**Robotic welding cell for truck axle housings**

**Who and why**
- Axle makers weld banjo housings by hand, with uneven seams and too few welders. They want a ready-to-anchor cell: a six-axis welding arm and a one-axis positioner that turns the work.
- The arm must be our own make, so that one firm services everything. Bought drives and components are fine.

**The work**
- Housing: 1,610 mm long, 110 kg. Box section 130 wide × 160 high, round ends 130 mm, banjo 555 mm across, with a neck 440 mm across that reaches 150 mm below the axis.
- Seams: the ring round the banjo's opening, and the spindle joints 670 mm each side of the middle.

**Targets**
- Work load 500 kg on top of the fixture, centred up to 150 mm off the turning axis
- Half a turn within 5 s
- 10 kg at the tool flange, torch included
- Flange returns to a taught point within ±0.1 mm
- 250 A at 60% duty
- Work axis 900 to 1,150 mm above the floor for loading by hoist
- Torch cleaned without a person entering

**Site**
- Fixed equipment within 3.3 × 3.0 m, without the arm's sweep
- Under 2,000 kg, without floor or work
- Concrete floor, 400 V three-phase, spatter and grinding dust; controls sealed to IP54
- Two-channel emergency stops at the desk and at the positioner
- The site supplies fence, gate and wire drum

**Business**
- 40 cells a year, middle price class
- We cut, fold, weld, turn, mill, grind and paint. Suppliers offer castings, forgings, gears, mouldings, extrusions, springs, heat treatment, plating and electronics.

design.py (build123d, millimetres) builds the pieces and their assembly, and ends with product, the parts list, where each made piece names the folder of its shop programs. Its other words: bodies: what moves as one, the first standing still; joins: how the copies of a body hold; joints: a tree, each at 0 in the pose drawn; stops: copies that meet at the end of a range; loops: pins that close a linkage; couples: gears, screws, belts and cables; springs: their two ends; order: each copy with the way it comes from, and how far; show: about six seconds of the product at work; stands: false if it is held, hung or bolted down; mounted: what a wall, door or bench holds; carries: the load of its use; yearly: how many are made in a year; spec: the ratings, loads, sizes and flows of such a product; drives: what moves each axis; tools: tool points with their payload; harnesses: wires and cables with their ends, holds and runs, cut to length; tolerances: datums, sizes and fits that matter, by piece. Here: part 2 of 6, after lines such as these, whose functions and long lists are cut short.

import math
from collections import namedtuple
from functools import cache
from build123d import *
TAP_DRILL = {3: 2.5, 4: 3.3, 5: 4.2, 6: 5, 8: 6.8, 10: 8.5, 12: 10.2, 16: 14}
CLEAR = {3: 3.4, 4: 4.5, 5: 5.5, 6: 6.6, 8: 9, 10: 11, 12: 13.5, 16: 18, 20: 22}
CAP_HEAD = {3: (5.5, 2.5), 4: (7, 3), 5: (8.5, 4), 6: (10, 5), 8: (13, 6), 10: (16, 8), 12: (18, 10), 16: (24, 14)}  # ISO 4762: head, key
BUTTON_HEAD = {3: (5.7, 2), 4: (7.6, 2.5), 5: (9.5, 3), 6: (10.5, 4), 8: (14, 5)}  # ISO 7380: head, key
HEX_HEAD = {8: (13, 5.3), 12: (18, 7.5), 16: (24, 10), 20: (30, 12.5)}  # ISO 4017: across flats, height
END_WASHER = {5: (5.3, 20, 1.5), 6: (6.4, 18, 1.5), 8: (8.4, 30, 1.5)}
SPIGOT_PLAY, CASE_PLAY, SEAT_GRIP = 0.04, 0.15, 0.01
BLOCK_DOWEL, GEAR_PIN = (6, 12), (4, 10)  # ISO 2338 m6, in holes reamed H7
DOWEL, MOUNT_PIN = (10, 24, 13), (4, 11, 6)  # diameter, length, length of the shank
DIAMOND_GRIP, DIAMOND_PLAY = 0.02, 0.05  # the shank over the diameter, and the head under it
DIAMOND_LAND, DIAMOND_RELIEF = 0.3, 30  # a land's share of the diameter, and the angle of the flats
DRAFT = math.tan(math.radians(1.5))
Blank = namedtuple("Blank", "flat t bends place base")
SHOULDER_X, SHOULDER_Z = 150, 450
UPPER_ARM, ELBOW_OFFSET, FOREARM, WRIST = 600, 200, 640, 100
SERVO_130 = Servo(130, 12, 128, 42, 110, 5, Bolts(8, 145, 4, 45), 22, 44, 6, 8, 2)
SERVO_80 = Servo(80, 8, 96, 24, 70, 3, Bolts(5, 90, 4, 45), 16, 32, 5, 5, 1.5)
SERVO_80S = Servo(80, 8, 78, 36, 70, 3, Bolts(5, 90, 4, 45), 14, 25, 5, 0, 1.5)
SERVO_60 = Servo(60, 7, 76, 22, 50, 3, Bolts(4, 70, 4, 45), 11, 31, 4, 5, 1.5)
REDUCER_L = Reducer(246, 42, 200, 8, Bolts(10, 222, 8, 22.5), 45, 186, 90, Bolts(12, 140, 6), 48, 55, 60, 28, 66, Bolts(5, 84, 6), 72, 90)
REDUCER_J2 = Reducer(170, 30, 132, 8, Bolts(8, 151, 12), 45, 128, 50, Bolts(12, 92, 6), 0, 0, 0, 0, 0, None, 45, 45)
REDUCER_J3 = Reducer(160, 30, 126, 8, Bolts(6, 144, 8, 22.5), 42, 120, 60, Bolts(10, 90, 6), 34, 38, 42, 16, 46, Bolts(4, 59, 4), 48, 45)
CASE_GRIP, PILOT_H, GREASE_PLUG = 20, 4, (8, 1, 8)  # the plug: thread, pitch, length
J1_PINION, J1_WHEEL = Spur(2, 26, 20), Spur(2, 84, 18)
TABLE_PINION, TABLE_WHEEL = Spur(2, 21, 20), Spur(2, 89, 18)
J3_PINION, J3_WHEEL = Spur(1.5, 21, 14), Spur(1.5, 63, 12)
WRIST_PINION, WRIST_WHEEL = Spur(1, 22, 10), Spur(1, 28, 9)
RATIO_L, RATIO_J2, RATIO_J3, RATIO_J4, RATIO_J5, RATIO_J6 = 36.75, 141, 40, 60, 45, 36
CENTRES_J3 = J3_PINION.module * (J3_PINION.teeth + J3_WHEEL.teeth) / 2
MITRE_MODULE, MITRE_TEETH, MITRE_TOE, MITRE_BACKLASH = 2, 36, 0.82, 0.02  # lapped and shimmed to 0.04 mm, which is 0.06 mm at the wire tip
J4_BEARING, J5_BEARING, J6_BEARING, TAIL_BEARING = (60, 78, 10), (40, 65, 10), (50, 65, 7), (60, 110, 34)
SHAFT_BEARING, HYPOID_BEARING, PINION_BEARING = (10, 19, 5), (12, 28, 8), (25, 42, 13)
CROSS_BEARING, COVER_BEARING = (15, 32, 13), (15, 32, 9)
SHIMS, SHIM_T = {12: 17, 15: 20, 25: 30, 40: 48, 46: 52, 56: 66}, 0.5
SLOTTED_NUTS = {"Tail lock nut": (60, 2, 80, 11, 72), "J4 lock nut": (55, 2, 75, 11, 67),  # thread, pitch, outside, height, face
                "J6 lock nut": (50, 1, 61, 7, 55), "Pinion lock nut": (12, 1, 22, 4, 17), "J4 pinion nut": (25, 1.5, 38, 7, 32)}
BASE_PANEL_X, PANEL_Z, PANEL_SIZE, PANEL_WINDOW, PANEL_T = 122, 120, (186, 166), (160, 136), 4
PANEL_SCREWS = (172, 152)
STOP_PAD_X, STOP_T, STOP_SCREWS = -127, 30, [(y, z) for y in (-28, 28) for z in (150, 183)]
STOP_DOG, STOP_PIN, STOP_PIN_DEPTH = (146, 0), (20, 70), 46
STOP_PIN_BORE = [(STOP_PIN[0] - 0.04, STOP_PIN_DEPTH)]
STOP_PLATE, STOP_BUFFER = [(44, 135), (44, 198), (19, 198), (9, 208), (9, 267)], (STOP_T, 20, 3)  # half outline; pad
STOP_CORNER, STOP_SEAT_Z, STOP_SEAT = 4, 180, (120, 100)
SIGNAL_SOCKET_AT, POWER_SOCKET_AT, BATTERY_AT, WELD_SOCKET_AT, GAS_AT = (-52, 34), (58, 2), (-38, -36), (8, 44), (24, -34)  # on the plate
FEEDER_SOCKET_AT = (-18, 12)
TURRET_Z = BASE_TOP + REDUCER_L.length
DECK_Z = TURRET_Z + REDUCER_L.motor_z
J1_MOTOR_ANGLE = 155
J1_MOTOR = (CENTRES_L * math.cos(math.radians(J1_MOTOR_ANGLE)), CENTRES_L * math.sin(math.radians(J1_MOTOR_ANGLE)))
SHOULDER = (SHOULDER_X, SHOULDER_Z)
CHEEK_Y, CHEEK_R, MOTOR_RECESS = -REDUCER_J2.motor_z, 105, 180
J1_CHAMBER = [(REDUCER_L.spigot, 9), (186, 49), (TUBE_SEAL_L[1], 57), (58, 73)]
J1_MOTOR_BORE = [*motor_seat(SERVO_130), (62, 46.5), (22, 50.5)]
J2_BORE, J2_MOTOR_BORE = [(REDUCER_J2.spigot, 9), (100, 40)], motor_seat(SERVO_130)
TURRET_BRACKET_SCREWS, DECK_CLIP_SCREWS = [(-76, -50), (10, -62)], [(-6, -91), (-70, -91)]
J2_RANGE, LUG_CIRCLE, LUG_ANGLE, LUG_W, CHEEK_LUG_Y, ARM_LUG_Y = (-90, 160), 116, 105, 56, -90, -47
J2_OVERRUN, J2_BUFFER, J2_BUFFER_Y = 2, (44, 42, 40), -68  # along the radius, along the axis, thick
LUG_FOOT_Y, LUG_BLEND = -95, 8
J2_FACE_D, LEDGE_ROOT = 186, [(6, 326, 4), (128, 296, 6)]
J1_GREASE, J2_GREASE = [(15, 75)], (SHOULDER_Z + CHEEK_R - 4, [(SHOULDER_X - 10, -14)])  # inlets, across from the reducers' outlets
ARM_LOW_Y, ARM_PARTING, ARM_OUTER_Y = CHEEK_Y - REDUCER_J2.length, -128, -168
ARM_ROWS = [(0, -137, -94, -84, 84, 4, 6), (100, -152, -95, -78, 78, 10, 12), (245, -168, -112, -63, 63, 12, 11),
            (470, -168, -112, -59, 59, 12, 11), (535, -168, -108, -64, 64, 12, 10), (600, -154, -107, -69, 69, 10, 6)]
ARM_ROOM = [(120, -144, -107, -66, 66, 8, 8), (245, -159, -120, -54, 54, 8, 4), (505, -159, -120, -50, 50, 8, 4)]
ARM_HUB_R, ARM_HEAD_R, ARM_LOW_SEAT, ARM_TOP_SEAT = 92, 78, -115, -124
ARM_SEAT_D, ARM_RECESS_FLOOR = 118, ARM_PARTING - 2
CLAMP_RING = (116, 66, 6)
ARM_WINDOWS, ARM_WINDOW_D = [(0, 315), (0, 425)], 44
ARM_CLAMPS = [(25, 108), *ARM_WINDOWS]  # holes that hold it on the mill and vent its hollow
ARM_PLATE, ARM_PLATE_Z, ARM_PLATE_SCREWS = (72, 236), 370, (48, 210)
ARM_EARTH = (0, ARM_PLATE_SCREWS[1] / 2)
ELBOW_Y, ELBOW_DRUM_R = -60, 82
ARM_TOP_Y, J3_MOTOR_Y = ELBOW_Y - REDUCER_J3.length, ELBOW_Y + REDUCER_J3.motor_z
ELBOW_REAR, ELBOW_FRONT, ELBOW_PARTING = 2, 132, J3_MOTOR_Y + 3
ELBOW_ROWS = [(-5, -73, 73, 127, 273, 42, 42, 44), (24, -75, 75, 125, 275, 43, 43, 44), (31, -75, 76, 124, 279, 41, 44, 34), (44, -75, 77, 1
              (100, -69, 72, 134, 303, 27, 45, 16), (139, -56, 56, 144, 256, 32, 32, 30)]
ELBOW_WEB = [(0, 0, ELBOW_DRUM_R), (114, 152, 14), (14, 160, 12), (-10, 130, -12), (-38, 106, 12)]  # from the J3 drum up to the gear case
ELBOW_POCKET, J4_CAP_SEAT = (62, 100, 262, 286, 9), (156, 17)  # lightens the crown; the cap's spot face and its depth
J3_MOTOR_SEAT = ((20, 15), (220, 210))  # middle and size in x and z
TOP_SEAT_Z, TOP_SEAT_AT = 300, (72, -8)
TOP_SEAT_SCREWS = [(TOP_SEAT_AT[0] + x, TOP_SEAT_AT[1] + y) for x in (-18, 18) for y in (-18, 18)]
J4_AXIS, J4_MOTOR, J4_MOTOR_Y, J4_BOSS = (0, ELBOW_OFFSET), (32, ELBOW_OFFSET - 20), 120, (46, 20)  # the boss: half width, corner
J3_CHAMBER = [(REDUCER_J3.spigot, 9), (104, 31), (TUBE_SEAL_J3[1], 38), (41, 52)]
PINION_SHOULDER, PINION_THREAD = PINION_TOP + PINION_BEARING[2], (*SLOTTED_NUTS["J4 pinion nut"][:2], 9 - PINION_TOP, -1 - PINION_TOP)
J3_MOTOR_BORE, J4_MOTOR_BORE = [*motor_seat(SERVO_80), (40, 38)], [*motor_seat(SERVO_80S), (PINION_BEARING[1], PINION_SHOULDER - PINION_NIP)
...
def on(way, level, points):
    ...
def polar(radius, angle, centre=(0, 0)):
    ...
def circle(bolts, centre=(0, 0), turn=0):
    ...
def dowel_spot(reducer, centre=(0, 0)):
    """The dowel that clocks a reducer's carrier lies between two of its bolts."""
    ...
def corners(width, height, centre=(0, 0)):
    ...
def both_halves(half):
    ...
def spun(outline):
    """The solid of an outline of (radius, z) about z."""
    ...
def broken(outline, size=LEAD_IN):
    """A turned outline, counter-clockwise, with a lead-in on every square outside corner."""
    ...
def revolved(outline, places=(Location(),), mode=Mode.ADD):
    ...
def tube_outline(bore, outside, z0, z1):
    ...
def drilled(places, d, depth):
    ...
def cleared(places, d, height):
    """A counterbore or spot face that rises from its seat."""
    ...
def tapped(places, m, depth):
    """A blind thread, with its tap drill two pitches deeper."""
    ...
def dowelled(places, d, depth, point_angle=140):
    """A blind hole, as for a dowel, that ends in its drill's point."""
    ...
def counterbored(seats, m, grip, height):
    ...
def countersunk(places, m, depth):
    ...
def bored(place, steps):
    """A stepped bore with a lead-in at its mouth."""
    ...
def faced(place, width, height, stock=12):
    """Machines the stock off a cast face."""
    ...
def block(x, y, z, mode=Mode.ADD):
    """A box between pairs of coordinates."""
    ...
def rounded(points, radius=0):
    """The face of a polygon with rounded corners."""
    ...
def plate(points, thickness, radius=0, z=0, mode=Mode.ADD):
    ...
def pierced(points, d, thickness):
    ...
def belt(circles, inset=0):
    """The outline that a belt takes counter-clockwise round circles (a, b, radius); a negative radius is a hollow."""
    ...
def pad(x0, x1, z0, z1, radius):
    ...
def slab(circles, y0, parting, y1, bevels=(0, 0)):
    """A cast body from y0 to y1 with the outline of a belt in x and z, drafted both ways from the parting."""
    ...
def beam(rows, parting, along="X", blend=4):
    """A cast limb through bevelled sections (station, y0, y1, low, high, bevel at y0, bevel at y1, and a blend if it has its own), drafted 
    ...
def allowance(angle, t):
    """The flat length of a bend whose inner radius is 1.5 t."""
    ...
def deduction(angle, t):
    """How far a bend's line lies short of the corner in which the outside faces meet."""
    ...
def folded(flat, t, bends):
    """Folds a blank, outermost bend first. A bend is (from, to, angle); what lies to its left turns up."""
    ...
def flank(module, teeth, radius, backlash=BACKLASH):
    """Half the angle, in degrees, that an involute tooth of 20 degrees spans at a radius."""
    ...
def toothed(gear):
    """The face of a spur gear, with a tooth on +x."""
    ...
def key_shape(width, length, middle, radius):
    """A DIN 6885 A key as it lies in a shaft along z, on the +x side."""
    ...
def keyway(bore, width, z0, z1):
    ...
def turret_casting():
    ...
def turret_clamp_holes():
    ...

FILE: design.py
def make_turret():
    with BuildPart() as part:
        add(turret_casting())
        faced(at("-Z", TURRET_Z), 350, 300)
        faced(at("+Z", DECK_Z, (-78, 0)), 220, 260)
        cleared([at("-Y", CHEEK_Y, SHOULDER)], J2_FACE_D, 6)
        cleared([at("+Y", 0, SHOULDER)], MOTOR_RECESS, 20)
        bored(at("-Z", TURRET_Z), J1_CHAMBER)
        bored(at("+Z", DECK_Z, J1_MOTOR), J1_MOTOR_BORE)
        bored(at("-Y", CHEEK_Y, SHOULDER), J2_BORE)
        bored(at("+Y", 0, SHOULDER), J2_MOTOR_BORE)
        tapped(on("-Z", TURRET_Z, circle(REDUCER_L.case_bolts, turn=J1_MOTOR_ANGLE)), 10, 18)
        drilled(on("-Z", TURRET_Z, turret_clamp_holes()), TAP_DRILL[10], REDUCER_L.motor_z)
        bored(at("-Z", TURRET_Z, STOP_DOG), STOP_PIN_BORE)
        tapped(on("+Z", DECK_Z, circle(SERVO_130.bolts, J1_MOTOR)), 8, 15)
        tapped(on("+Z", DECK_Z, TURRET_BRACKET_SCREWS + DECK_CLIP_SCREWS), 6, 11)
        tapped(on("-Y", CHEEK_Y, circle(REDUCER_J2.case_bolts, SHOULDER)), 8, 17)
        tapped(on("+Y", 0, circle(SERVO_130.bolts, SHOULDER)), 8, 15)
        drilled(on("+Z", DECK_Z, J1_GREASE), 6, 24)
        cleared(on("+Z", *J2_GREASE), 14, 5)
        tapped(on("+Z", *J2_GREASE), 6, 14)
        drilled(on("+Z", *J2_GREASE), TAP_DRILL[6], 56)
    return part.part


ARM_LUG, ARM_LUG_ROOT = polar(LUG_CIRCLE, LUG_ANGLE), -104


def stop_lug():
    """J2's lug on its foot, as it would lie on the x axis."""
    half = LUG_W / 2 + (J2_BUFFER_Y - ARM_LUG_ROOT) * DRAFT
    outline = pad(LUG_CIRCLE - J2_BUFFER[0] / 2, LUG_CIRCLE + J2_BUFFER[0] / 2, -half, half, 4)
    with BuildPart() as part:
        add(slab([(x, z, r + LUG_BLEND + 1) for x, z, r in outline], ARM_PARTING, ARM_PARTING, LUG_FOOT_Y))
        add(slab(outline, ARM_LUG_ROOT, ARM_LUG_ROOT, ARM_LUG_Y + 3))
        fillet(part.faces().filter_by(lambda face: face.inner_wires())[0].inner_wires()[0].edges(), LUG_BLEND)
    return part.part


@cache
def upper_arm_casting():
    with BuildPart() as part:
        add(beam(ARM_ROWS, ARM_PARTING, "Z"))
        for z, r, face, back in ((0, ARM_HUB_R, ARM_LOW_Y, -142), (UPPER_ARM, ARM_HEAD_R, ARM_TOP_Y, -160)):
            revolved([(0, back), (r - 9, back), (r - 1, back + 8), (r, ARM_PARTING), (r - 1, face - 3), (r - 7, face + 3), (0, face + 3)], [at("+Y", 0, (0, z))])
        add(Rot(0, -LUG_ANGLE, 0) * stop_lug())
        add(slab(pad(-40, 40, ARM_PLATE_Z - 122, ARM_PLATE_Z + 122, 10), ARM_OUTER_Y - 4, ARM_OUTER_Y + 2, ARM_OUTER_Y + 2))
        revolved([(0, 0), (60, 0), (62, 2), (64, 50), (0, 50)], on("-Y", ARM_RECESS_FLOOR, [(0, 0), (0, UPPER_ARM)]), Mode.SUBTRACT)
    return part.part


@cache
def upper_arm_core():
    with BuildPart() as part:
        add(beam(ARM_ROOM, ARM_PARTING, "Z", 3))
        revolved([(0, -14), (ARM_WINDOW_D / 2, -14), (ARM_WINDOW_D / 2 - 1.5, 30), (0, 30)], on("-Y", ARM_OUTER_Y, ARM_WINDOWS))
    return part.part


def make_upper_arm():
    head = (0, UPPER_ARM)
    with BuildPart() as part:
        add(upper_arm_casting())
        add(upper_arm_core(), mode=Mode.SUBTRACT)
        cleared([at("+Y", ARM_LOW_Y)], J2_FACE_D, 6)
        faced(at("+Y", ARM_LUG_Y, ARM_LUG), 70, 70)
        faced(at("+Y", ARM_TOP_Y, head), 170, 170)
        faced(at("-Y", ARM_OUTER_Y - 2, (0, ARM_PLATE_Z)), 100, 260)
        bored(at("+Y", ARM_LOW_Y), [(REDUCER_J2.pilot, PILOT_H + 1)])
        bored(at("+Y", ARM_TOP_Y, head), [(REDUCER_J3.pilot, 26)])
        cleared([at("-Y", ARM_LOW_SEAT), at("-Y", ARM_TOP_SEAT, head)], ARM_SEAT_D, 20)
        drilled(on("-Y", ARM_LOW_SEAT, circle(REDUCER_J2.out_bolts)), CLEAR[12], 26)
        drilled(on("-Y", ARM_TOP_SEAT, circle(REDUCER_J3.out_bolts, head)), CLEAR[10], 23)
        dowelled([at("+Y", ARM_LOW_Y, dowel_spot(REDUCER_J2)), at("+Y", ARM_TOP_Y, dowel_spot(REDUCER_J3, head))], DOWEL[0], DOWEL[2])
        drilled(on("-Y", ARM_OUTER_Y - 2, [(x, ARM_PLATE_Z + z) for x, z in (*corners(*ARM_PLATE_SCREWS), ARM_EARTH)]), 6, 13)
        drilled(on("+Y", ARM_LOW_Y, ARM_CLAMPS), CLEAR[8], ARM_LOW_Y - ARM_OUTER_Y)
    return part.part


@cache
def elbow_casting():
    (x, z), (half, corner) = J4_MOTOR, J4_BOSS
    with BuildPart() as part:
        add(beam(ELBOW_ROWS, ELBOW_PARTING))
        add(slab(pad(ELBOW_REAR - 5, ELBOW_FRONT + 5, 0, 400, 6), -90, ELBOW_PARTING, 90), mode=Mode.INTERSECT)  # draft on both ends
        add(slab(ELBOW_WEB, ELBOW_Y + 4, ELBOW_PARTING, ELBOW_PARTING, (4, 0)))
        revolved([(0, 0), (ELBOW_DRUM_R - 1.5, 0), (ELBOW_DRUM_R - 2, 12), (0, 12)], [at("-Y", ELBOW_Y + 9)])
        add(slab(pad(x - half, x + half, z - half, z + half, corner), ELBOW_PARTING, ELBOW_PARTING, J4_MOTOR_Y + 3))
        add(slab(pad(*ELBOW_POCKET), -80, -80, ELBOW_PARTING - 12), mode=Mode.SUBTRACT)
    return part.part


def make_elbow_housing():
    motor = (0, CENTRES_J3)
    with BuildPart() as part:
        add(elbow_casting())
        cleared([at("-X", ELBOW_REAR, J4_AXIS)], *J4_CAP_SEAT)
        faced(at("+X", ELBOW_FRONT, J4_AXIS), 140, 140)
        faced(at("-Y", ELBOW_Y), 180, 180)
        faced(at("+Y", J3_MOTOR_Y, J3_MOTOR_SEAT[0]), *J3_MOTOR_SEAT[1])
        faced(at("+Y", J4_MOTOR_Y, J4_MOTOR), 90, 90)
        faced(at("+Z", TOP_SEAT_Z, TOP_SEAT_AT), 110, 90)
        bored(at("-Y", ELBOW_Y), J3_CHAMBER)
        bored(at("+Y", J3_MOTOR_Y, motor), J3_MOTOR_BORE)
        bored(at("+Y", J4_MOTOR_Y, J4_MOTOR), J4_MOTOR_BORE)
        bored(at("-X", ELBOW_REAR, J4_AXIS), J4_REAR_BORE)
        bored(at("+X", ELBOW_FRONT, J4_AXIS), J4_FRONT_BORE)
        tapped(on("-Y", ELBOW_Y, circle(REDUCER_J3.case_bolts)), 6, 12)
        tapped(on("+Y", J3_MOTOR_Y, circle(SERVO_80.bolts, motor)), 5, 10)
        tapped(cover_screws(), 4, 11)
        tapped(on("+Y", J3_MOTOR_Y, ELBOW_BRACKET_SCREWS), 8, 16)
        tapped(on("+Y", J4_MOTOR_Y, circle(SERVO_80S.bolts, J4_MOTOR)), 5, 10)
        tapped(on("-X", ELBOW_REAR, circle(J4_CAP_BOLTS, J4_AXIS)), 4, 11)
        tapped(on("+Z", TOP_SEAT_Z, TOP_SEAT_SCREWS), 6, 10)
        drilled(on("+Y", J3_MOTOR_Y, J3_GREASE), 6, 18)
        drilled(on("-Y", *J4_GREASE), 6, 18)
        cleared(on("-Y", *J4_GREASE), 14, 5)
    return part.part


@cache
def forearm_casting():
    with BuildPart() as part:
        add(beam(FOREARM_ROWS + [(422, *FOREARM_NOSE[0][1:])] + FOREARM_NOSE[1:], FOREARM_PARTING))
        revolved([(0, 139), (57, 139), (57, 162), (36, 176), (0, 176)], [at("+X", 0)])
        add(slab(pad(139.5, 800, -200, 200, 6), -120, FOREARM_PARTING, 70), mode=Mode.INTERSECT)  # draft on the root
        revolved([(0, COVER_Y - 3.5), (HEAD_R - 0.7, COVER_Y - 3.5), (HEAD_R, FOREARM_PARTING), (HEAD_R - 0.9, HEAD_Y + 3), (0, HEAD_Y + 3)], [at("+Y", 0, (FOREARM, 0))])
        add(slab(pad(424, 570, -27, 27, 12), -56, -10, -10), mode=Mode.SUBTRACT)  # open channel for the hose pack
    return part.part


@cache
def forearm_core():
    with BuildPart() as part:
        add(beam(CABLE_ROOM, -10))
        revolved(tube_outline(0, CABLE_WAY, 130, 430), [at("+X", 0)])
    return part.part


@cache
def forearm_bay_core():
    """The room of the wrist's motors and shafts, with its print."""
    bay = [(194, -38, 10), (254, -58, 10), (391, -58, 10), (391, 58, 10), (254, 58, 10), (194, 38, 10)]
    with BuildPart() as part:
        add(slab(bay, COVER_Y - 25, FOREARM_PARTING, BAY_FLOOR - 1))
        add(slab(pad(380, 622, -36.5, 36.5, 12), COVER_Y - 25, FOREARM_PARTING, BLOCK_FLOOR - 2))
    return part.part


def make_forearm():
    head = (FOREARM, 0)
    with BuildPart() as part:
        add(forearm_casting())
        add([forearm_core(), forearm_bay_core()], mode=Mode.SUBTRACT)
        faced(at("-X", FOREARM_ROOT, (-25, 0)), 180, 150)
        faced(at("-Y", COVER_Y, (420, 0)), 580, 170)
        faced(at("+Y", HEAD_Y, head), 110, 110)
        for _, level, centre, size, corner, height in FOREARM_POCKETS:
            extrude(at("-Y", level, centre) * rounded(corners(*size), corner), height, mode=Mode.SUBTRACT)
        bored(at("-X", FOREARM_ROOT), FOREARM_PILOT)
        bored(at("-Y", COVER_Y, head), HEAD_BORE)
        tapped(on("-X", FOREARM_ROOT, circle(J4_FLANGE_BOLTS)), 6, 13.5)
        tapped(on("-Y", COVER_Y, REAR_COVER_SCREWS[:-2] + FRONT_COVER_SCREWS[2:] + head_cover_screws()), 4, 9)
        tapped(on("-Y", COVER_Y + HEAD_BORE[0][1], circle(RETAINER_BOLTS, head)), 3, 6)
        drilled(on("-Y", BLOCK_FLOOR, BLOCK_SCREWS), 5, 15)
        drilled(on("-Y", BLOCK_FLOOR, BLOCK_DOWELS), BLOCK_DOWEL[0], 15)
        drilled(on("-Y", GEAR_PLATE_FLOOR, GEAR_PLATE_SCREWS), 5, 11)
        cleared([at("+Z", *FOREARM_EYE)], 22, 4)
        drilled([at("+Z", *FOREARM_EYE)], 8, 12)
    return part.part


@cache
def wrist_casting():
    with BuildPart() as part:
        ring = at("+X", 0) * spun([(0, 20), (38, 20), (44, 26), (44, 36), (WRIST_R, 42), (WRIST_R, 64), (0, 64)])
        cheek = at("-Y", 0) * spun([(0, 20), (42, 20), (WRIST_R - 0.5, 27.5), (WRIST_R - 0.5, 48), (0, 48)])
        for body, ends in ((ring, pad(WRIST_INNER - 2.5, WRIST_FRONT + 4, -70, 3.5 - WRIST_SIDE, 2)), (cheek, pad(-70, 70, WRIST_INNER, 4 - WRIST_SIDE, 6))):
            add(body & (Rot(90, 0, 0) * slab(ends, -60, 0, 60)))
    return part.part


def make_wrist_body():
    with BuildPart() as part:
        add(wrist_casting())
        faced(at("+X", WRIST_FRONT), 120, 120)
        faced(at("-Y", WRIST_SIDE), 140, 120)
        bored(at("+X", WRIST_FRONT), WRIST_FRONT_BORE)
        bored(at("-Y", WRIST_SIDE), WRIST_SIDE_BORE)
        tapped(on("+X", WRIST_FRONT, circle(J6_BOLTS)), 4, 10)
        tapped(on("-Y", WRIST_SIDE, HUB_SCREWS), 4, 9)
        drilled([at("+Y", J6_VENT[0], (J6_VENT[1], 0))], 6, 13)
    return part.part

# ================================================================ the arm's stops and covers
def make_stop_plate():
    return flat(STOP_PLATE + [(-y, z) for y, z in STOP_PLATE[::-1]], STOP_T, STOP_CORNER, [(STOP_SCREWS, CLEAR[12])])


def make_j1_buffer():
    return flat(corners(*STOP_BUFFER[:2]), STOP_BUFFER[2])


def make_j2_buffer():
    return flat(corners(*J2_BUFFER[:2]), J2_BUFFER[2])


def clamp_ring(bolts):
    return disc(*CLAMP_RING, [(circle(bolts), CLEAR[bolts.m])])


def make_j2_clamp_ring():
    return clamp_ring(REDUCER_J2.out_bolts)


def make_j3_clamp_ring():
    return clamp_ring(REDUCER_J3.out_bolts)


def head_cover_screws():
    return [point for point in circle(HEAD_COVER_BOLTS, (FOREARM, 0)) if point[0] > FOREARM - 40] + both_halves([(FRONT_SEAM + 15, 45)])


def make_head_cover():
    """Closes the hypoid chamber and carries the cross shaft's outer bearing."""
    spigot, depth = HEAD_COVER_SPIGOT
    with BuildPart() as part:
        extrude(Face(belt(HEAD_COVER)), HEAD_COVER_T, dir=(0, 0, 1))
        chamfer(part.edges().group_by(Axis.Z)[-1], 1)
        revolved(tube_outline(0, spigot, -depth, 0), [Pos(FOREARM, 0)])
        bored(at("-Z", -depth, (FOREARM, 0)), HEAD_COVER_RECESS)
        counterbored(on("+Z", 5, head_cover_screws()), 4, 5, HEAD_COVER_T)
        drilled(on("+Z", HEAD_COVER_T, HEAD_GREASE), 6, HEAD_COVER_T + depth)
    return part.part


def make_forearm_motor_cover():
    with BuildPart() as part:
        plate(both_halves(REAR_COVER), COVER_T, 2)
        pierced(REAR_COVER_SCREWS, CLEAR[4], COVER_T)
    return part.part


def make_forearm_shaft_cover():
    with BuildPart() as part:
        plate(both_halves(FRONT_COVER), COVER_T, 2)
        pierced(SPUR_GREASE, 6, COVER_T)
        pierced(FRONT_COVER_SCREWS, CLEAR[4], COVER_T)
    return part.part


def make_arm_plate():
    with BuildPart() as part:
        plate(corners(*ARM_PLATE), COVER_T, 8)
        pierced([*corners(*ARM_PLATE_SCREWS), ARM_EARTH], CLEAR[6], COVER_T)
    return part.part


def cover_wall(k):
    """The outside of the cover's roof, front or floor: x along it from its first corner, y up from the seat, z outward."""
    (x0, z0), (x1, z1) = MOTOR_COVER[k:k + 2]
    return Location(Plane((x0, J3_MOTOR_Y, z0), x_dir=(x1 - x0, 0, z1 - z0), z_dir=(z0 - z1, 0, x1 - x0)))


def tab_screws():
    return [(k, along) for k, first, last in COVER_TABS for along in (first + 8, last - 8)]


def cover_screws(level=0):
    return [cover_wall(k) * at("+Y", level, (along, COVER_TAB_SCREW)) for k, along in tab_screws()]


def motor_cover_blank():
    """The front stays flat; roof, floor and end fold back from it, and the tabs and the floor's lip outward."""
    t, depth, back = MOTOR_COVER_T, MOTOR_COVER_DEPTH, deduction(90, MOTOR_COVER_T)
    walls = [Vector(b) - Vector(a) for a, b in zip(MOTOR_COVER, MOTOR_COVER[1:])]
    roof, front, floor = (wall.length for wall in walls)
    angles = [abs(a.get_signed_angle(b)) for a, b in zip(walls, walls[1:])]
    upper, lower = (deduction(angle, t) for angle in angles)
    starts = [2 * upper - roof, 0, front - 2 * lower]
    first, last = upper + allowance(angles[0], t) / 2 + t, front - lower - allowance(angles[1], t) / 2 - t
    foot, rim, root, tab_line = 2.5 * t + 1, depth - t - COVER_GAP, depth - 2.5 * t - 1, back
    ends = [(spot.X, depth - 2 * back - spot.Z) for spot in ((cover_wall(1).inverse() * Pos(x, 0, z)).position for x, z in MOTOR_COVER)]
    flanks = [tuple(Vector(a) + (Vector(b) - Vector(a)).normalized() * 5 * t)[:2] for a, b in ((ends[1], ends[0]), (ends[2], ends[3]))]
    tabs = [(starts[k] + along, y) for k, a, b in COVER_TABS for along, y in ((a, foot), (a, 2 * back - t - COVER_TAB_W), (b, 2 * back - t - COVER_TAB_W), (b, foot))]
    lip_line = starts[2] + floor - back
    tail = lip_line + COVER_LIP - back
    flat = rounded([(starts[0], foot), *tabs, (tail, foot), (tail, rim), (last + t, rim), (last + t, root), (last, root), (last, flanks[1][1]), flanks[1], ends[3],
                    ends[0], flanks[0], (first, flanks[0][1]), (first, root), (first - t, root), (first - t, rim), (starts[0], rim)])
    flat -= [Pos(starts[k] + along, high) * Face(Wire.make_circle(d / 2)) for k, along, high, d in COVER_PORTS]
    flat -= [Pos(starts[k] + along, 2 * back - t - COVER_TAB_SCREW) * Face(Wire.make_circle(CLEAR[4] / 2)) for k, along in tab_screws()]
    k, along, high, length, width = COVER_SLOT
    flat -= Face(belt([(starts[k] + along + side * (length - width) / 2, high, width / 2) for side in (-1, 1)]))
    bends = [((lip_line, rim), (lip_line, foot), 90)] + [((starts[k] + b + 1, tab_line), (starts[k] + a - 1, tab_line), 90) for k, a, b in COVER_TABS]
    bends += [((front - lower, rim), (front - lower, 0), -angles[1]), ((first, depth - back), (last, depth - back), -90), ((upper, 0), (upper, rim), -angles[0])]
    return Blank(flat, t, bends, cover_wall(1) * Pos(0, 0, -t), (front / 2, depth / 3))


def make_elbow_motor_cover():
    """A hood over the J3 motor, open at the back for the cables."""
    blank = motor_cover_blank()
    with BuildPart() as part:
        add(blank.place * folded(blank.flat, blank.t, blank.bends))
    return part.part


# ================================================================ shafts, hubs and gears
def make_j4_shaft():
    with BuildPart() as part:
        revolved(broken(J4_SHAFT))
        counterbored(on("-Z", FOREARM_ROOT - 4.5, circle(J4_FLANGE_BOLTS)), 6, 5, 7)
        add(key_shape(*J4_KEY, 28), mode=Mode.SUBTRACT)
    return part.part


def make_j4_cap():
    with BuildPart() as part:
        revolved(broken(J4_CAP))
        drilled(on("-Z", J4_CAP_FLANGE, circle(J4_CAP_BOLTS)), CLEAR[4], 7)
    return part.part


def make_pinion_sleeve():
    """The J4 motor's spigot nips the outer ring of the pinion's bearing through it, so that the mesh's thrust stays off the motor."""
    with BuildPart() as part:
        revolved(broken(tube_outline(*PINION_SLEEVE), 0.2))
    return part.part


def spacer_outline(name):
    bore, outside, length = SPACERS[name]
    return broken(tube_outline(bore, outside, 0, length), 0.3)


def make_j4_spacer():
    return turned(spacer_outline("J4"))


def make_j6_spacer():
    return turned(spacer_outline("J6"))


def make_hypoid_spacer():
    return turned(spacer_outline("Hypoid"))


def make_j5_hub():
    with BuildPart() as part:
        revolved(broken(J5_HUB))
        counterbored(on("+Z", 45, HUB_SCREWS), 4, 3, 5)
        tapped(on("+Z", HUB_END, circle(J5_RING_BOLTS)), 4, 9)
        dowelled(on("+Z", HUB_END, circle(J5_RING_PINS)), GEAR_PIN[0], 7)
    return part.part


def make_j5_retainer():
    with BuildPart() as part:
        revolved(tube_outline(RETAINER[1], RETAINER[0], 0, RETAINER[2]))
        countersunk(on("+Z", RETAINER[2], circle(RETAINER_BOLTS)), 3, RETAINER[2])
    return part.part


def make_cross_shaft():
    with BuildPart() as part:
        revolved(broken(CROSS_SHAFT))
        add(key_shape(*CROSS_KEY, CROSS_BEARING[0] / 2), mode=Mode.SUBTRACT)
        pierced(circle(CROSS_PINS), MITRE_PIN.d, CROSS_SHAFT[2][1])
        tapped([at("+Z", CROSS_SHAFT[-1][1])], 5, 10.5)
    return part.part


J6_INLET_SEAT = Rot(0, 0, -60) * at("+X", J6_INLET[0], (0, J6_INLET[1]))


def make_j6_housing():
    with BuildPart() as part:
        revolved(broken(J6_HOUSING))
        counterbored(on("+Z", 66, circle(J6_BOLTS)), 4, 8, 25)
        tapped([J6_INLET_SEAT], 6, 5)
        drilled([J6_INLET_SEAT], INLET_D, 12)
    return part.part


def make_tool_flange():
    with BuildPart() as part:
        revolved(broken(TOOL_FLANGE))
        tapped(on("+Z", WRIST, circle(TOOL_BOLTS)), 4, 6.1)
        dowelled([at("+Z", WRIST, TOOL_PIN_AT)], TOOL_PIN[0], 6)
        add(key_shape(*MITRE_KEY, MITRE_SEAT), mode=Mode.SUBTRACT)
    return part.part


def make_torch_insulator():
    with BuildPart() as part:
        revolved(broken(INSULATOR))
        pierced(circle(TOOL_BOLTS), CLEAR[4], 6)
        pierced([TOOL_PIN_AT], TOOL_PIN[0] + 0.1, 6)
    return part.part


def make_torch_adapter():
    with BuildPart() as part:
        revolved(broken(TORCH_ADAPTER))
        counterbored(on("+Z", TOOL_SEAT - BUSH_RIM, circle(TOOL_BOLTS)), 5, 14, 19)  # for insulating bushes
        tapped(on("+Z", 34, circle(MOUNT_BOLTS)), 5, 12)
        dowelled([at("-Z", 6, TOOL_PIN_AT), at("+Z", 34, MOUNT_PIN_AT)], TOOL_PIN[0], 6)
    return part.part


def geared(blank, gear):
    """A turned blank with teeth on its largest diameter."""
    tip, rim = max(r for r, _ in blank), gear.module * (gear.teeth / 2 - 1.25) - 0.2
    z = min(z for r, z in blank if r == tip)
    revolved([(min(r, rim), z) for r, z in broken(blank) if r < tip])
    extrude(Pos(0, 0, z) * Face(toothed(gear).outer_wire(), [Wire.make_circle(rim - 1)]), gear.width, dir=(0, 0, 1))


def pinion_outline(gear, servo):
    """Teeth at z = 0, and a hub up to the shoulder of the motor's shaft."""
    tip, hub, length = gear.module * (gear.teeth / 2 + 1), round(0.8 * servo.shaft), servo.shaft_l - servo.spigot_h - 1
    return [(servo.shaft / 2, 0), (tip, 0), (tip, gear.width), (hub, gear.width), (hub, length), (servo.shaft / 2, length)]


def motor_pinion(gear, servo):
    with BuildPart() as part:
        geared(pinion_outline(gear, servo), gear)
        keyway(servo.shaft, servo.key, 0, servo.shaft_l)
    return part.part


def make_j1_pinion():
    return motor_pinion(J1_PINION, SERVO_130)


def make_table_pinion():
    return motor_pinion(TABLE_PINION, SERVO_130)


def make_j3_pinion():
    return motor_pinion(J3_PINION, SERVO_80)


def make_wrist_pinion():
    return motor_pinion(WRIST_PINION, SERVO_60)


def centre_gear_outline(gear, reducer):
    """A disc with a recess for its screws' heads."""
    bore, tip, recess, web = reducer.gear_pilot / 2, gear.module * (gear.teeth / 2 + 1), reducer.gear_bolts.pcd / 2 + 6, gear.width - reducer.gear_bolts.m - 1
    return [(bore, 0), (tip, 0), (tip, gear.width), (recess, gear.width), (recess, web), (bore, web)]


def centre_gear(gear, reducer):
    with BuildPart() as part:
        geared(centre_gear_outline(gear, reducer), gear)
        pierced(circle(reducer.gear_bolts), CLEAR[reducer.gear_bolts.m], gear.width)
    return part.part


def make_j1_centre_gear():
    return centre_gear(J1_WHEEL, REDUCER_L)


def make_table_centre_gear():
    return centre_gear(TABLE_WHEEL, REDUCER_L)


def make_j3_centre_gear():
    return centre_gear(J3_WHEEL, REDUCER_J3)


def cross_holes(heights):
    drilled(on("+X", 12, [(0, z) for z in heights]), SPRING_PIN.d, 24)


def make_wrist_wheel():
    with BuildPart() as part:
        geared(WRIST_WHEEL_BLANK, WRIST_WHEEL)
        cross_holes([PINS_X[0] - WHEEL_X])
    return part.part


def make_drive_shaft():
    with BuildPart() as part:
        revolved(broken(DRIVE_SHAFT))
        cross_holes([x - DRIVE_SHAFT_X for x in PINS_X[:2]])
    return part.part


def make_coupling():
    with BuildPart() as part:
        revolved(broken(COUPLING))
        cross_holes([x - COUPLING_X for x in PINS_X[1:]])
    return part.part


def make_gear_plate():
    """Carries both wrist motors and the rear bearings of their shafts, and shuts the gears off from the motor bay."""
    front = GEAR_PLATE_X + GEAR_PLATE_T
    with BuildPart() as part:
        extrude(at("-Y", GEAR_PLATE_FLOOR, (REAR_SEAM, 0)) * rounded(corners(GEAR_PLATE_T, GEAR_PLATE_W), GEAR_PLATE_R), GEAR_PLATE_FLOOR - COVER_Y)
        for motor, shaft in zip(WRIST_MOTORS, WRIST_SHAFTS):
            bored(at("-X", GEAR_PLATE_X, motor), WRIST_MOTOR_BORE)
            tapped(on("-X", GEAR_PLATE_X, circle(SERVO_60.bolts, motor)), 4, 10.1)
            bored(at("+X", front, shaft), SHAFT_SEAT)
        counterbored(on("-Y", TRAIN_TOP, GEAR_PLATE_SCREWS), 5, 70, 7)
        tapped(on("-Y", COVER_Y, REAR_COVER_SCREWS[-2:] + FRONT_COVER_SCREWS[:2]), 4, 8.5)
    return part.part


def make_pinion_block():
    """Carries both hypoid pinions, and is the wall between the spur gears' chamber and theirs."""
    with BuildPart() as part:
        extrude(at("-Y", BLOCK_FLOOR, (FRONT_SEAM, 0)) * rounded(corners(BLOCK_L, BLOCK_W), BLOCK_R), BLOCK_FLOOR - COVER_Y)
        for shaft in WRIST_SHAFTS:
            bored(at("-X", BLOCK_X, shaft), HYPOID_SEAT)
            bored(at("+X", BLOCK_X + BLOCK_L, shaft), HYPOID_SEAT[:1])
        dowelled(on("+Y", BLOCK_FLOOR, BLOCK_DOWELS), BLOCK_DOWEL[0], 7)
        counterbored(on("-Y", TRAIN_TOP, BLOCK_SCREWS), 5, 30, 7)
    return part.part


# ================================================================ connector plate, board and harness brackets
def clip_place(centre, along, up):
    """A P-clip round a bundle that runs along x, screwed to a face that looks up."""
    return Location(Plane(centre, x_dir=along, z_dir=up))


def clip_screw(place, d):
    """The seat of a P-clip's screw."""
    return place * Pos(0, d / 2 + CLIP_TAB, -d / 2)


J2_CLIP_WAY = Vector(math.cos(math.radians(55)), 0, math.sin(math.radians(55)))  # toward the middle of J2's travel
TRUNK, ARM_BUNDLE, WELD_BUNDLE, TORCH_PLUG_D = 17, 14, 21, 26
ARM_PLATE_Y, POST_Y, ELBOW_PLATE_Y = ARM_OUTER_Y - 2 - COVER_T, -21, J3_MOTOR_Y + ELBOW_BRACKET_T
FEEDER_AXES = Rot(0, -FEEDER_TILT, 0)


def seated(link, d, way, level, spot, along):
    """A P-clip that lies on a face: link, bundle, place."""
    return link, d, clip_place((at(way, level, spot) * Pos(0, 0, d / 2 + 2)).position, along, WAYS[way])


def shoulder_clip(d, beside):
    spot = Vector(SHOULDER_X, 0, SHOULDER_Z) - J2_CLIP_WAY * 165 + Vector(J2_CLIP_WAY.Z, 0, -J2_CLIP_WAY.X) * beside
    return seated("turret", d, "-Y", ARM_PLATE_Y, (spot.X, spot.Z), -J2_CLIP_WAY)


def arm_clip(d, side, end):
    """Under a corner screw of the arm plate."""
    return seated("upper arm", d, "-Y", ARM_PLATE_Y, (side * (ARM_PLATE_SCREWS[0] / 2 + d / 2 + CLIP_TAB), ARM_PLATE_Z + end * ARM_PLATE_SCREWS[1] / 2), (0, 0, side))


def elbow_clip(d, way, level, spot, end):
    """On the feeder's bracket, along the wire."""
    link, d, place = seated("elbow", d, way, level, spot, (end, 0, 0))
    return link, d, FEEDER_AXES * place


CLIPS = {  # of the motors' harness
    "base": seated("frame", TRUNK, "+Z", TRAY_Z + BRACKET_T, (8, 50), (-1, 0, 0)),
    "turret": seated("turret", TRUNK, "+Y", POST_Y, (12.5, 392), (0, 0, 1)),
    "deck": seated("turret", ARM_BUNDLE, "+Z", DECK_Z + BRACKET_T, polar(ARM_BUNDLE / 2 + CLIP_TAB, 180, DECK_CLIP_SCREWS[0]), (0, -1, 0)),
    "shoulder": shoulder_clip(ARM_BUNDLE, -12),
    "arm low": arm_clip(ARM_BUNDLE, -1, -1),
    "arm high": arm_clip(ARM_BUNDLE, -1, 1),
    "elbow": elbow_clip(ARM_BUNDLE, "+Y", ELBOW_PLATE_Y, (-10, 118), 1),
}
WELD_CLIPS = {  # of the welding harness, which runs beside it
    "weld base": seated("frame", WELD_BUNDLE, "+Z", TRAY_Z + BRACKET_T, (30, 86), (-1, 0, 0)),
    "weld turret": seated("turret", WELD_BUNDLE, "+Y", POST_Y, (-11, 392), (0, 0, -1)),
    "weld deck": seated("turret", WELD_BUNDLE, "+Z", DECK_Z + BRACKET_T, polar(WELD_BUNDLE / 2 + CLIP_TAB, 0, DECK_CLIP_SCREWS[1]), (0, 1, 0)),
    "weld shoulder": shoulder_clip(WELD_BUNDLE, 26),
    "weld low": arm_clip(WELD_BUNDLE, 1, -1),
    "weld high": arm_clip(WELD_BUNDLE, 1, 1),
    "weld elbow": elbow_clip(WELD_BUNDLE, "-Y", J3_MOTOR_Y, (40, 134), -1),
}
ALL_CLIPS = CLIPS | WELD_CLIPS
BRACKET_CLIPS = {link: [name for name, clip in ALL_CLIPS.items() if clip[0] == link] for link in ("frame", "turret", "upper arm", "elbow")}

BEND_BACK = deduction(90, BRACKET_T)


def turret_bracket_blank():
    """A foot on the deck, a post beside the J1 bore with a lightening hole, and a tab under the shoulder."""
    up, down = POST_Y - BEND_BACK, ARM_PLATE_Y + BEND_BACK
    post = [(x, up - BEND_BACK + z - DECK_Z) for x, z in ((-26, 366), (40, 378), (40, 404), (14, 410), (-45, 512), (-90, 512))]
    tab = [(20, down - 66), (106, down - 66), (106, down - 36), (88, down - 18)]
    flat = rounded([(-26, -46), *post, (-90, -101), (-2, -101), (20, -150), *tab, (88, -140), (26, -105), (26, -46)], 6)
    flat -= Pos(-52, post[-1][1] - 42) * Face(Wire.make_circle(14))
    return Blank(flat, BRACKET_T, [((-95, up), (45, up), 90), ((110, down), (10, down), -90)], Pos(0, 0, DECK_Z), (-40, -70))


def back_wall(along, inward=0):
    """A point in x and z, along the inside of the base's back wall and in from it."""
    foot, top = (Vector(end) for end in BACK_WALL)
    rise = (top - foot).normalized()
    return tuple(foot + rise * along + Vector(rise.Y, -rise.X) * inward)[:2]


def tray_seats():
    """On the outside of the back wall."""
    (x, z), (y, along) = tuple(Vector(back_wall(0, -1)) - Vector(back_wall(0)))[:2], TRAY_SCREWS
    return [Location(Plane(at("+Y", side * y, back_wall(along, -BASE_WALL)).position, x_dir=(0, 1, 0), z_dir=(x, 0, z))) for side in (-1, 1)]


def base_bracket_blank():
    """A tray inside the base, on which both harnesses curl round J1 before they rise along it; nothing stands out below the foot."""
    (x0, z0), (x1, z1) = BACK_WALL
    lean = (x1 - x0) / (z1 - z0)
    angle = 90 + math.degrees(math.atan(lean))
    line = x0 + lean * (TRAY_Z - z0) + deduction(angle, BRACKET_T)
    flat = rounded(both_halves([(line - 54, 71), (line + 20, 71), (-58, 100), (45, 100)]), 5)
    return Blank(flat, BRACKET_T, [((line, -75), (line, 75), angle)], Pos(0, 0, TRAY_Z), (0, 0))


def bracket(blank, link, screws, d):
    with BuildPart() as part:
        add(blank.place * folded(blank.flat, blank.t, blank.bends))
        drilled([clip_screw(ALL_CLIPS[name][2], ALL_CLIPS[name][1]) for name in BRACKET_CLIPS[link]], CLEAR[6], 3 + blank.t)
        drilled(screws, d, blank.t)
    return part.part


def make_turret_bracket():
    return bracket(turret_bracket_blank(), "turret", on("+Z", DECK_Z + BRACKET_T, TURRET_BRACKET_SCREWS), CLEAR[6])


def make_elbow_bracket():
    """A flat plate in the feeder's x and z, which carries the feeder and a clip for each harness."""
    def flattened(seats):
        return [(spot.X, spot.Z) for spot in ((FEEDER_AXES.inverse() * seat).position for seat in seats)]

    clip_holes = flattened(clip_screw(ALL_CLIPS[name][2], ALL_CLIPS[name][1]) for name in BRACKET_CLIPS["elbow"])
    return flat(ELBOW_BRACKET, ELBOW_BRACKET_T, 10, [(flattened(on("+Y", 0, ELBOW_BRACKET_SCREWS)), CLEAR[8]), (FEEDER_SCREWS + clip_holes, CLEAR[6])])


def make_base_bracket():
    return bracket(base_bracket_blank(), "frame", [seat * Pos(0, 0, -BASE_WALL) for seat in tray_seats()], CLEAR[5])


def socket_screws(size, centre=(0, 0)):
    return [(centre[0], centre[1] + side * (size[1] / 2 - 5)) for side in (1, -1)]


def make_connector_plate():
    with BuildPart() as part:
        plate(corners(*PANEL_SIZE), PANEL_T, 6)
        for size, centre in ((SIGNAL_SOCKET, SIGNAL_SOCKET_AT), (POWER_SOCKET, POWER_SOCKET_AT)):
            plate(corners(size[0] - 8, size[1] - 22, centre), PANEL_T, 2, mode=Mode.SUBTRACT)
            pierced(socket_screws(size, centre), 4, PANEL_T)
        pierced(corners(*PANEL_SCREWS), CLEAR[5], PANEL_T)
        pierced([FEEDER_SOCKET_AT], 16.5, PANEL_T)
        pierced(BATTERY_SCREWS, 4, PANEL_T)
        pierced(corners(*BOARD_SCREWS, BOARD_AT), 4.2, PANEL_T)
        pierced([BATTERY_LEAD_AT], 7, PANEL_T)
        pierced([WELD_SOCKET_AT], 20.5, PANEL_T)
        pierced([GAS_AT], CLEAR[8], PANEL_T)
    return part.part


def make_encoder_board():
    with BuildPart() as part:
        plate(corners(*BOARD[:2]), BOARD[2])
        pierced(corners(*BOARD_SCREWS), 3.2, BOARD[2])
    return part.part


# ================================================================ bought units
def turned(outline):
    with BuildPart() as part:
        revolved(outline)
    return part.part


def hexagon(across):
    return [polar(across / math.sqrt(3), 60 * k) for k in range(6)]


def eight_sided(across):
    return [polar(across / 2 / math.cos(math.pi / 8), 22.5 + 45 * k) for k in range(8)]


@cache
def make_screw(standard, m, length):
    shank = [(0, -length), (m / 2 - 0.4, -length), (m / 2, 0.4 - length)]
    with BuildPart() as part:
        if standard == "ISO4017":
            revolved(shank + [(m / 2, 0), (0, 0)])
            plate(hexagon(HEX_HEAD[m][0]), HEX_HEAD[m][1])
            key = 0
        elif standard == "ISO4762":
            (head, key), top = CAP_HEAD[m], m
            revolved(shank + [(m / 2, 0), (head / 2, 0), (head / 2, 0.9 * m), (0.45 * head, top), (0, top)])
        elif standard == "ISO7380":
            (head, key), top = BUTTON_HEAD[m], 0.55 * m
            revolved(shank + [(m / 2, 0), (head / 2, 0), (head / 2, 0.08 * m), (0.43 * head, 0.3 * m), (0.25 * head, top), (0, top)])
        else:
            key, top = BUTTON_HEAD[m][1], 0
            revolved(shank + [(m / 2, -0.62 * m), (1.12 * m, 0), (0, 0)])
        if key:
            plate(hexagon(key), 0.45 * m, z=top - 0.45 * m, mode=Mode.SUBTRACT)
    return part.part


def bearing_ring(size, outer):
    bore, outside, width = size
    section = outside - bore
    return turned(broken(tube_outline(bore + 0.34 * section + 0.1, outside, 0, width) if outer else tube_outline(bore, bore + 0.34 * section, 0, width), 0.3))


def crossed_roller_ring(outer):
    """The rollers are drawn as one ridge on the inner ring."""
    (bore, outside, width), pitch, rise = J5_BEARING, 26, 2.687
    r, middle = pitch + (0.25 if outer else -0.25), width / 2
    with BuildPart() as part:
        if outer:
            revolved([(r, 0), (outside / 2 - 0.5, 0), (outside / 2, 0.5), (outside / 2, width - 0.5), (outside / 2 - 0.5, width), (r, width), (r, middle + rise), (r + rise, middle), (r, middle - rise)])
            revolved(tube_outline(outside - 0.8, outside + 0.8, middle - 0.2, middle + 0.2), mode=Mode.SUBTRACT)
        else:
            revolved([(bore / 2, 0.5), (bore / 2 + 0.5, 0), (r, 0), (r, middle - rise), (pitch, middle - rise), (pitch + rise, middle), (pitch, middle + rise), (r, middle + rise),
                      (r, width), (bore / 2 + 0.5, width), (bore / 2, width - 0.5)])
    return part.part


def spherical_roller_ring(outer):
    """The two rows of rollers are drawn as a barrel on the inner ring, in the outer ring's hollow race."""
    (bore, outside, width), race = TAIL_BEARING, 49 + 0.05 * outer
    with BuildPart() as part:
        revolved(broken(tube_outline(bore, outside, 0, width), 1))
        with Locations((0, 0, width / 2)):
            Sphere(race, mode=Mode.SUBTRACT if outer else Mode.INTERSECT)
    return part.part


def lip_seal(size):
    bore, outside, width = size[0] / 2, size[1] / 2, size[2]
    wall = 1.5 if outside - bore > 4 else 1
    return turned([(bore + 1, 0), (outside, 0), (outside, width), (outside - wall, width), (outside - wall, 1.5), (bore + 2.2, 1.5), (bore + 1.6, width - 1), (bore, width - 1), (bore, width - 2)])


O_RINGS = ({f"{name} O-ring": (unit.spigot - 3.2, 2) for name, unit in (("Large", REDUCER_L), ("J2", REDUCER_J2), ("J3", REDUCER_J3))} | {"J4 cap O-ring": J4_CAP_RING}
           | {f"Motor O-ring {servo.spigot}": (servo.spigot, servo.cord) for servo in (SERVO_130, SERVO_80, SERVO_60)})


def o_ring(bore, cord):
    with BuildPart() as part:
        Torus((bore + cord) / 2, cord / 2)
    return part.part

def servo_sockets(servo):
    """Mouth, way out and diameter of the power socket and of the encoder socket."""
    if servo is SERVO_60:
        return [((0, y, servo.body + servo.cap), (0, 0, 1), 0) for y in (10, -10)]
    d = 26 if servo is SERVO_130 else 19
    return [((servo.side / 2 + d / 2 + 2, 20, servo.body - 18), (0, 1, 0), d), ((0.42 * servo.side + 10, 16, servo.body + servo.cap / 2 - 1), (0, 1, 0), 14)]


def angled_socket(mouth, d):
    block((mouth[0] - d / 2 - 5, mouth[0]), (-0.4 * d, 0.4 * d), (mouth[2] - 0.4 * d, mouth[2] + 0.4 * d))
    revolved(broken(tube_outline(0, d, -mouth[1] - d / 2, 0), 1), [at("+Y", mouth[1], (mouth[0], mouth[2]))])


def servo_case(servo):
    """Flange, stator and brake housing."""
    with BuildPart() as part:
        plate(corners(servo.side, servo.side), servo.flange, 0.09 * servo.side)
        plate(eight_sided(servo.side - 3), servo.body, 2)
        plate(eight_sided(servo.side - 0.5), 0.66 * servo.body - servo.flange, 2, servo.flange + 2)
        plate(eight_sided(servo.side - 0.5), 0.3 * servo.body, 2, 0.7 * servo.body)
        revolved(broken(tube_outline(0, servo.spigot - SPIGOT_PLAY, -servo.spigot_h, 1)))
        revolved([(0, -servo.spigot_h), (servo.shaft / 2 + 2.03, -servo.spigot_h), (servo.shaft / 2 + 2.03, servo.flange), (0.26 * servo.side + 0.4, servo.flange),
                  (0.26 * servo.side + 0.4, 0.7 * servo.body), (servo.shaft / 2 + 0.03, 0.7 * servo.body), (servo.shaft / 2 + 0.03, servo.body), (0, servo.body)], mode=Mode.SUBTRACT)
        pierced(circle(servo.bolts), CLEAR[servo.bolts.m], servo.flange)
        mouth, _, d = servo_sockets(servo)[0]
        if d:
            angled_socket(mouth, d)
    return part.part


def servo_encoder(servo):
    with BuildPart() as part:
        plate(eight_sided(0.84 * servo.side), servo.cap - 6, 3, servo.body)
        revolved(broken(tube_outline(0, 0.62 * servo.side, servo.body + 1, servo.body + servo.cap), 2))
        mouth, _, d = servo_sockets(servo)[1]
        if d:
            angled_socket(mouth, d)
    return part.part


def servo_rotor(servo):
    """The rotor, with its key fitted."""
    r, shoulder = servo.shaft / 2, -servo.spigot_h - 1
    with BuildPart() as part:
        revolved(broken([(0, -servo.shaft_l), (r - 0.005, -servo.shaft_l), (r - 0.005, shoulder), (r + 2, shoulder), (r + 2, servo.flange + 0.1), (0.26 * servo.side, servo.flange + 0.1),
                         (0.26 * servo.side, 0.7 * servo.body - 0.1), (r, 0.7 * servo.body - 0.1), (r, servo.body - 0.5), (0, servo.body - 0.5)]))
        add(key_shape(servo.key, 0.6 * servo.shaft_l, -0.6 * servo.shaft_l, r))
        if servo.end_screw:
            tapped([at("-Z", -servo.shaft_l)], servo.end_screw, 2.5 * servo.end_screw)
    return part.part


def grease_outlet(unit):
    return Rot(0, 0, unit.outlet) * at("+X", unit.d / 2, (0, 8 - unit.case_h))


def reducer_case(unit):
    """The pin housing, which carries the two main bearings."""
    inside, spigot = unit.carrier / 2 + 0.05, (unit.spigot - CASE_PLAY) / 2
    lip = unit.gear_bolts.pcd / 2 + 8 if unit.bore else 40
    with BuildPart() as part:
        revolved([(inside, -unit.case_h), (unit.d / 2 - 1.5, -unit.case_h), (unit.d / 2, 1.5 - unit.case_h), (unit.d / 2, 0), (spigot, 0), (spigot, 2.6), (unit.spigot / 2 - 1.6, 2.6),
                  (unit.spigot / 2 - 1.6, 5.4), (spigot, 5.4), (spigot, unit.spigot_h - 0.7), (spigot - 0.7, unit.spigot_h), (lip, unit.spigot_h), (lip, 4.1), (inside - 8, 4.1), (inside - 8, -10), (inside, -10)])
        counterbored(on("-Z", -CASE_GRIP, circle(unit.case_bolts)), unit.case_bolts.m, CASE_GRIP, unit.case_h)
        drilled([grease_outlet(unit)], GREASE_PLUG[0], GREASE_PLUG[2] + 3)
        drilled([grease_outlet(unit)], 6, unit.d / 2 - inside + 1)
    return part.part


def reducer_carrier(unit):
    """The output carrier with its discs and cranks; a hollow one has a tube that shields the cables from the input."""
    r, pilot, face = unit.carrier / 2, (unit.pilot - SPIGOT_PLAY) / 2, -unit.length
    inner = [(18.05, 4), (18.05, -6), (10.05, -6), (10.05, -34), (0, -34), (0, face - PILOT_H)]
    if unit.bore:
        sleeve, bore = unit.gear_pilot / 2 + 0.05, unit.bore / 2
        inner = [(sleeve, 4), (sleeve, -12), (sleeve + 4, -12), (sleeve + 4, -20), (unit.tube / 2, -20), (unit.tube / 2, unit.tube_h - 0.7), (unit.tube / 2 - 0.7, unit.tube_h), (bore, unit.tube_h), (bore, face + 3), (bore + 5, face - PILOT_H)]
    with BuildPart() as part:
        revolved([(pilot - 0.7, face - PILOT_H), (pilot, face - PILOT_H + 0.7), (pilot, face), (r, face), (r, -10.1), (r - 8, -10.1), (r - 8, 4), *inner])
        tapped(on("-Z", face, circle(unit.out_bolts)), unit.out_bolts.m, 22)
        drilled([at("-Z", face, dowel_spot(unit))], DOWEL[0], DOWEL[1] / 2)
    return part.part


def reducer_input(unit):
    r, flange = unit.gear_pilot / 2, unit.gear_bolts.pcd / 2 + 7
    with BuildPart() as part:
        revolved(broken([(unit.tube / 2 + 0.05, -19.9), (r + 4, -19.9), (r + 4, -12.1), (r, -12.1), (r, 7.5), (flange, 7.5), (flange, unit.gear_z), (r - 0.01, unit.gear_z), (r - 0.01, unit.gear_z + 10), (unit.tube / 2 + 0.05, unit.gear_z + 10)]))
        drilled(on("+Z", unit.gear_z, circle(unit.gear_bolts)), unit.gear_bolts.m, unit.gear_z - 7.5)
    return part.part


def make_j2_input_gear():
    end = REDUCER_J2.motor_z - SERVO_130.shaft_l
    with BuildPart() as part:
        revolved(broken([(4.5, -24), (10, -24), (10, -5.9), (18, -5.9), (18, 38), (11, 38), (11, end), (4.5, end)]))
        keyway(SERVO_130.shaft, SERVO_130.key, end, 38)
    return part.part


def face_teeth(count, r0, r1, z, height):
    """The slanting teeth of a hypoid ring gear."""
    width = 180 / count
    tooth = Solid.extrude(Pos(0, 0, z) * rounded([polar(r0, 0), polar(r1, 12), polar(r1, 12 + width), polar(r0, width)]), (0, 0, height))
    add([Rot(0, 0, 2 * width * k) * tooth for k in range(count)])


def make_j4_ring_gear():
    rear, front = J4_HUB_X - J4_GEAR_X, J4_BEARINGS_X[0] - SHIM_T - J4_GEAR_X
    with BuildPart() as part:
        revolved(broken([(28, rear), (36, rear), (36, 0), (60, 0), (60, 10), (37, 12), (35, front - 1), (33, front), (28, front)]))
        face_teeth(RATIO_J4, 46, 59, 0, -2.8)
        keyway(56, J4_KEY[0], rear, front)
    return part.part


def make_j4_pinion():
    """In the motor's coordinates; the motor's keyed shaft slides into it. A lock nut clamps bearing and shim against its collar, whichever shim is picked."""
    seat, collar, nose = PINION_BEARING[0] / 2, -PINION_SHOULDER - SHIM_T, PINION_THREAD[2]
    with BuildPart() as part:
        revolved([(0, collar - 30), (6, collar - 30), (7, collar - 12), (7.5, collar - 8), (15, collar - 3), (15, collar), (seat, collar), (seat, nose), (11.5, nose + 1),
                  (11.5, -4.5), (11, -4), (7.5, -4), (7.01, -4.5), (7.01, -25.5), (0, -25.5)])
        keyway(SERVO_80S.shaft, SERVO_80S.key, -24, -4)
    return part.part


def make_j5_ring_gear():
    with BuildPart() as part:
        revolved([(20.01, 67 + SHIM_T), (24, 67 + SHIM_T), (24, 71), (40, 71), (40, J5_TEETH), (30, J5_TEETH), (28, 74), (12, 74), (12, J5_WEB), (20.01, J5_WEB)])
        face_teeth(RATIO_J5, 31, 39.5, J5_TEETH, 2.3)
        drilled(on("+Z", 74, circle(J5_RING_BOLTS)), CLEAR[4], 4)
        drilled(on("+Z", 74, circle(J5_RING_PINS)), GEAR_PIN[0], 4)
    return part.part


def make_j6_ring_gear():
    inner, outer = CROSS_BEARINGS_Z[0] + CROSS_BEARING[2] + SHIM_T, CROSS_BEARINGS_Z[1]
    with BuildPart() as part:
        revolved([(7.51, inner), (10, inner), (11.6, inner + 1), (11.6, 92), (12.6, 93), (29.5, 93), (29.5, 99), (10, 99), (10, outer), (7.51, outer)])
        face_teeth(RATIO_J6, 21, 29, 93, -2.3)
        keyway(CROSS_BEARING[0], CROSS_KEY[0], inner, outer)
    return part.part


def hypoid_pinion(head, root):
    """Its shank runs in the pinion block, between a collar and a lock nut; head is where its teeth begin, and root their radius there."""
    collar, tail, thread, seat = BLOCK_X + BLOCK_L + SHIM_T, DRIVE_SHAFT_X + DRIVE_SHAFT_L + 1, HYPOID_THREAD[2], HYPOID_BEARING[0] / 2
    with BuildPart() as part:
        revolved(broken([(0, tail), (4.995, tail), (4.995, thread), (seat, thread), (seat, collar), (8.5, collar), (8.5, collar + 3),
                         (root, collar + 6), (root, head), (root - 0.5, head + 10), (0, head + 10)]))
        cross_holes(PINS_X[2:])
    return part.part


def mitre_teeth():
    """Straight bevel teeth whose cones meet in the origin, with a tooth on +x."""
    cone, virtual = MITRE_MODULE * MITRE_TEETH / math.sqrt(2), MITRE_TEETH * math.sqrt(2)
    heights = [MITRE_MODULE * h for h in (-1.4, -0.6, 0, 0.5, 1)]
    side = [polar(cone + h, flank(MITRE_MODULE, virtual, cone + h, MITRE_BACKLASH)) for h in heights]
    heel = [Vector(u, math.sqrt(2) * v, 2 * cone - u) / math.sqrt(2) for u, v in side + [(u, -v) for u, v in side[::-1]]]
    tooth = Solid.make_loft([Wire.make_polygon([p * f for p in heel]) for f in (MITRE_TOE + 0.005, 0.995)], ruled=True)
    add([Rot(0, 0, 360 * k / MITRE_TEETH) * tooth for k in range(MITRE_TEETH)])


MITRE_BODY = [(28.1, 31), (34.3, 37.8), (32.8, 39.3)]  # root cone and back cone


def make_cross_mitre_gear():
    back = CROSS_BEARINGS_Z[0] - SHIM_T
    with BuildPart() as part:
        revolved([(7.51, 34), (17.2, 34), (17.2, 31), *MITRE_BODY, (10, 39.3), (10, back), (7.51, back)])
        mitre_teeth()
        pierced(circle(CROSS_PINS), MITRE_PIN.d, 40)
    return part.part


def make_flange_mitre_gear():
    back = J6_THREAD[2] - SHIM_T
    with BuildPart() as part:
        revolved([(23, 31), *MITRE_BODY, (27.5, 42), (27.5, back), (23, back)])
        mitre_teeth()
        with Locations(Rot(0, 0, -180 / MITRE_TEETH)):
            keyway(46, MITRE_KEY[0], MITRE_BODY[0][1], back)
    return part.part


def make_key(width, length):
    with BuildPart() as part:
        add(key_shape(width, length, 0, 0))
    return part.part


def slotted_nut(name):
    """A lock nut with four slots, as in DIN 981."""
    thread, _, outside, height, face = SLOTTED_NUTS[name]
    with BuildPart() as part:
        revolved([(thread / 2, 0), (outside / 2, 0), (outside / 2, 0.75 * height), (face / 2, height), (thread / 2, height)])
        with PolarLocations(outside / 2, 4):
            Box(0.3 * (outside - thread), 0.65 * height, 30, mode=Mode.SUBTRACT)
    return part.part


def shim(bore):
    return turned(tube_outline(bore + 0.1, SHIMS[bore], 0, SHIM_T))


def p_clip(d):
    with BuildPart() as part:
        revolved(tube_outline(0, d + 3.9, -7.5, 7.5), [at("+X", 0)])
        block((-7.5, 7.5), (0, d / 2 + 17), (-d / 2 - 2, -d / 2))
        drilled([at("+X", 8)], d, 16)
        drilled([clip_screw(Location(), d)], CLEAR[6], 2)
    return part.part


def end_washer(m):
    return turned(tube_outline(*END_WASHER[m][:2], 0, END_WASHER[m][2]))


def make_wrist_washer():
    return turned(tube_outline(*WRIST_WASHER[:2], 0, WRIST_WASHER[2]))


PINS = {"Block dowel": BLOCK_DOWEL, "Gear pin": GEAR_PIN, "Jaw dowel": JAW_GUIDE, "Long dowel": LONG_DOWEL}


def dowel_pin(d, length):
    return turned(broken(tube_outline(0, d, 0, length), d / 10))


def diamond_pin(d, length, shank):
    seat, head, land, slope = (d + DIAMOND_GRIP) / 2, (d - DIAMOND_PLAY) / 2, DIAMOND_LAND * d / 2, math.tan(math.radians(DIAMOND_RELIEF))
    waist = land + slope * math.sqrt(head**2 - land**2)
    with BuildPart() as part:
        revolved(broken([(0, 0), (seat, 0), (seat, shank), (head, shank), (head, length), (0, length)], d / 10))
        with BuildSketch(Plane.XY.offset(shank)):
            Circle(d)
            Polygon((waist / slope, 0), (0, waist), (-waist / slope, 0), (0, -waist), mode=Mode.SUBTRACT)
        extrude(amount=length, mode=Mode.SUBTRACT)
    return part.part
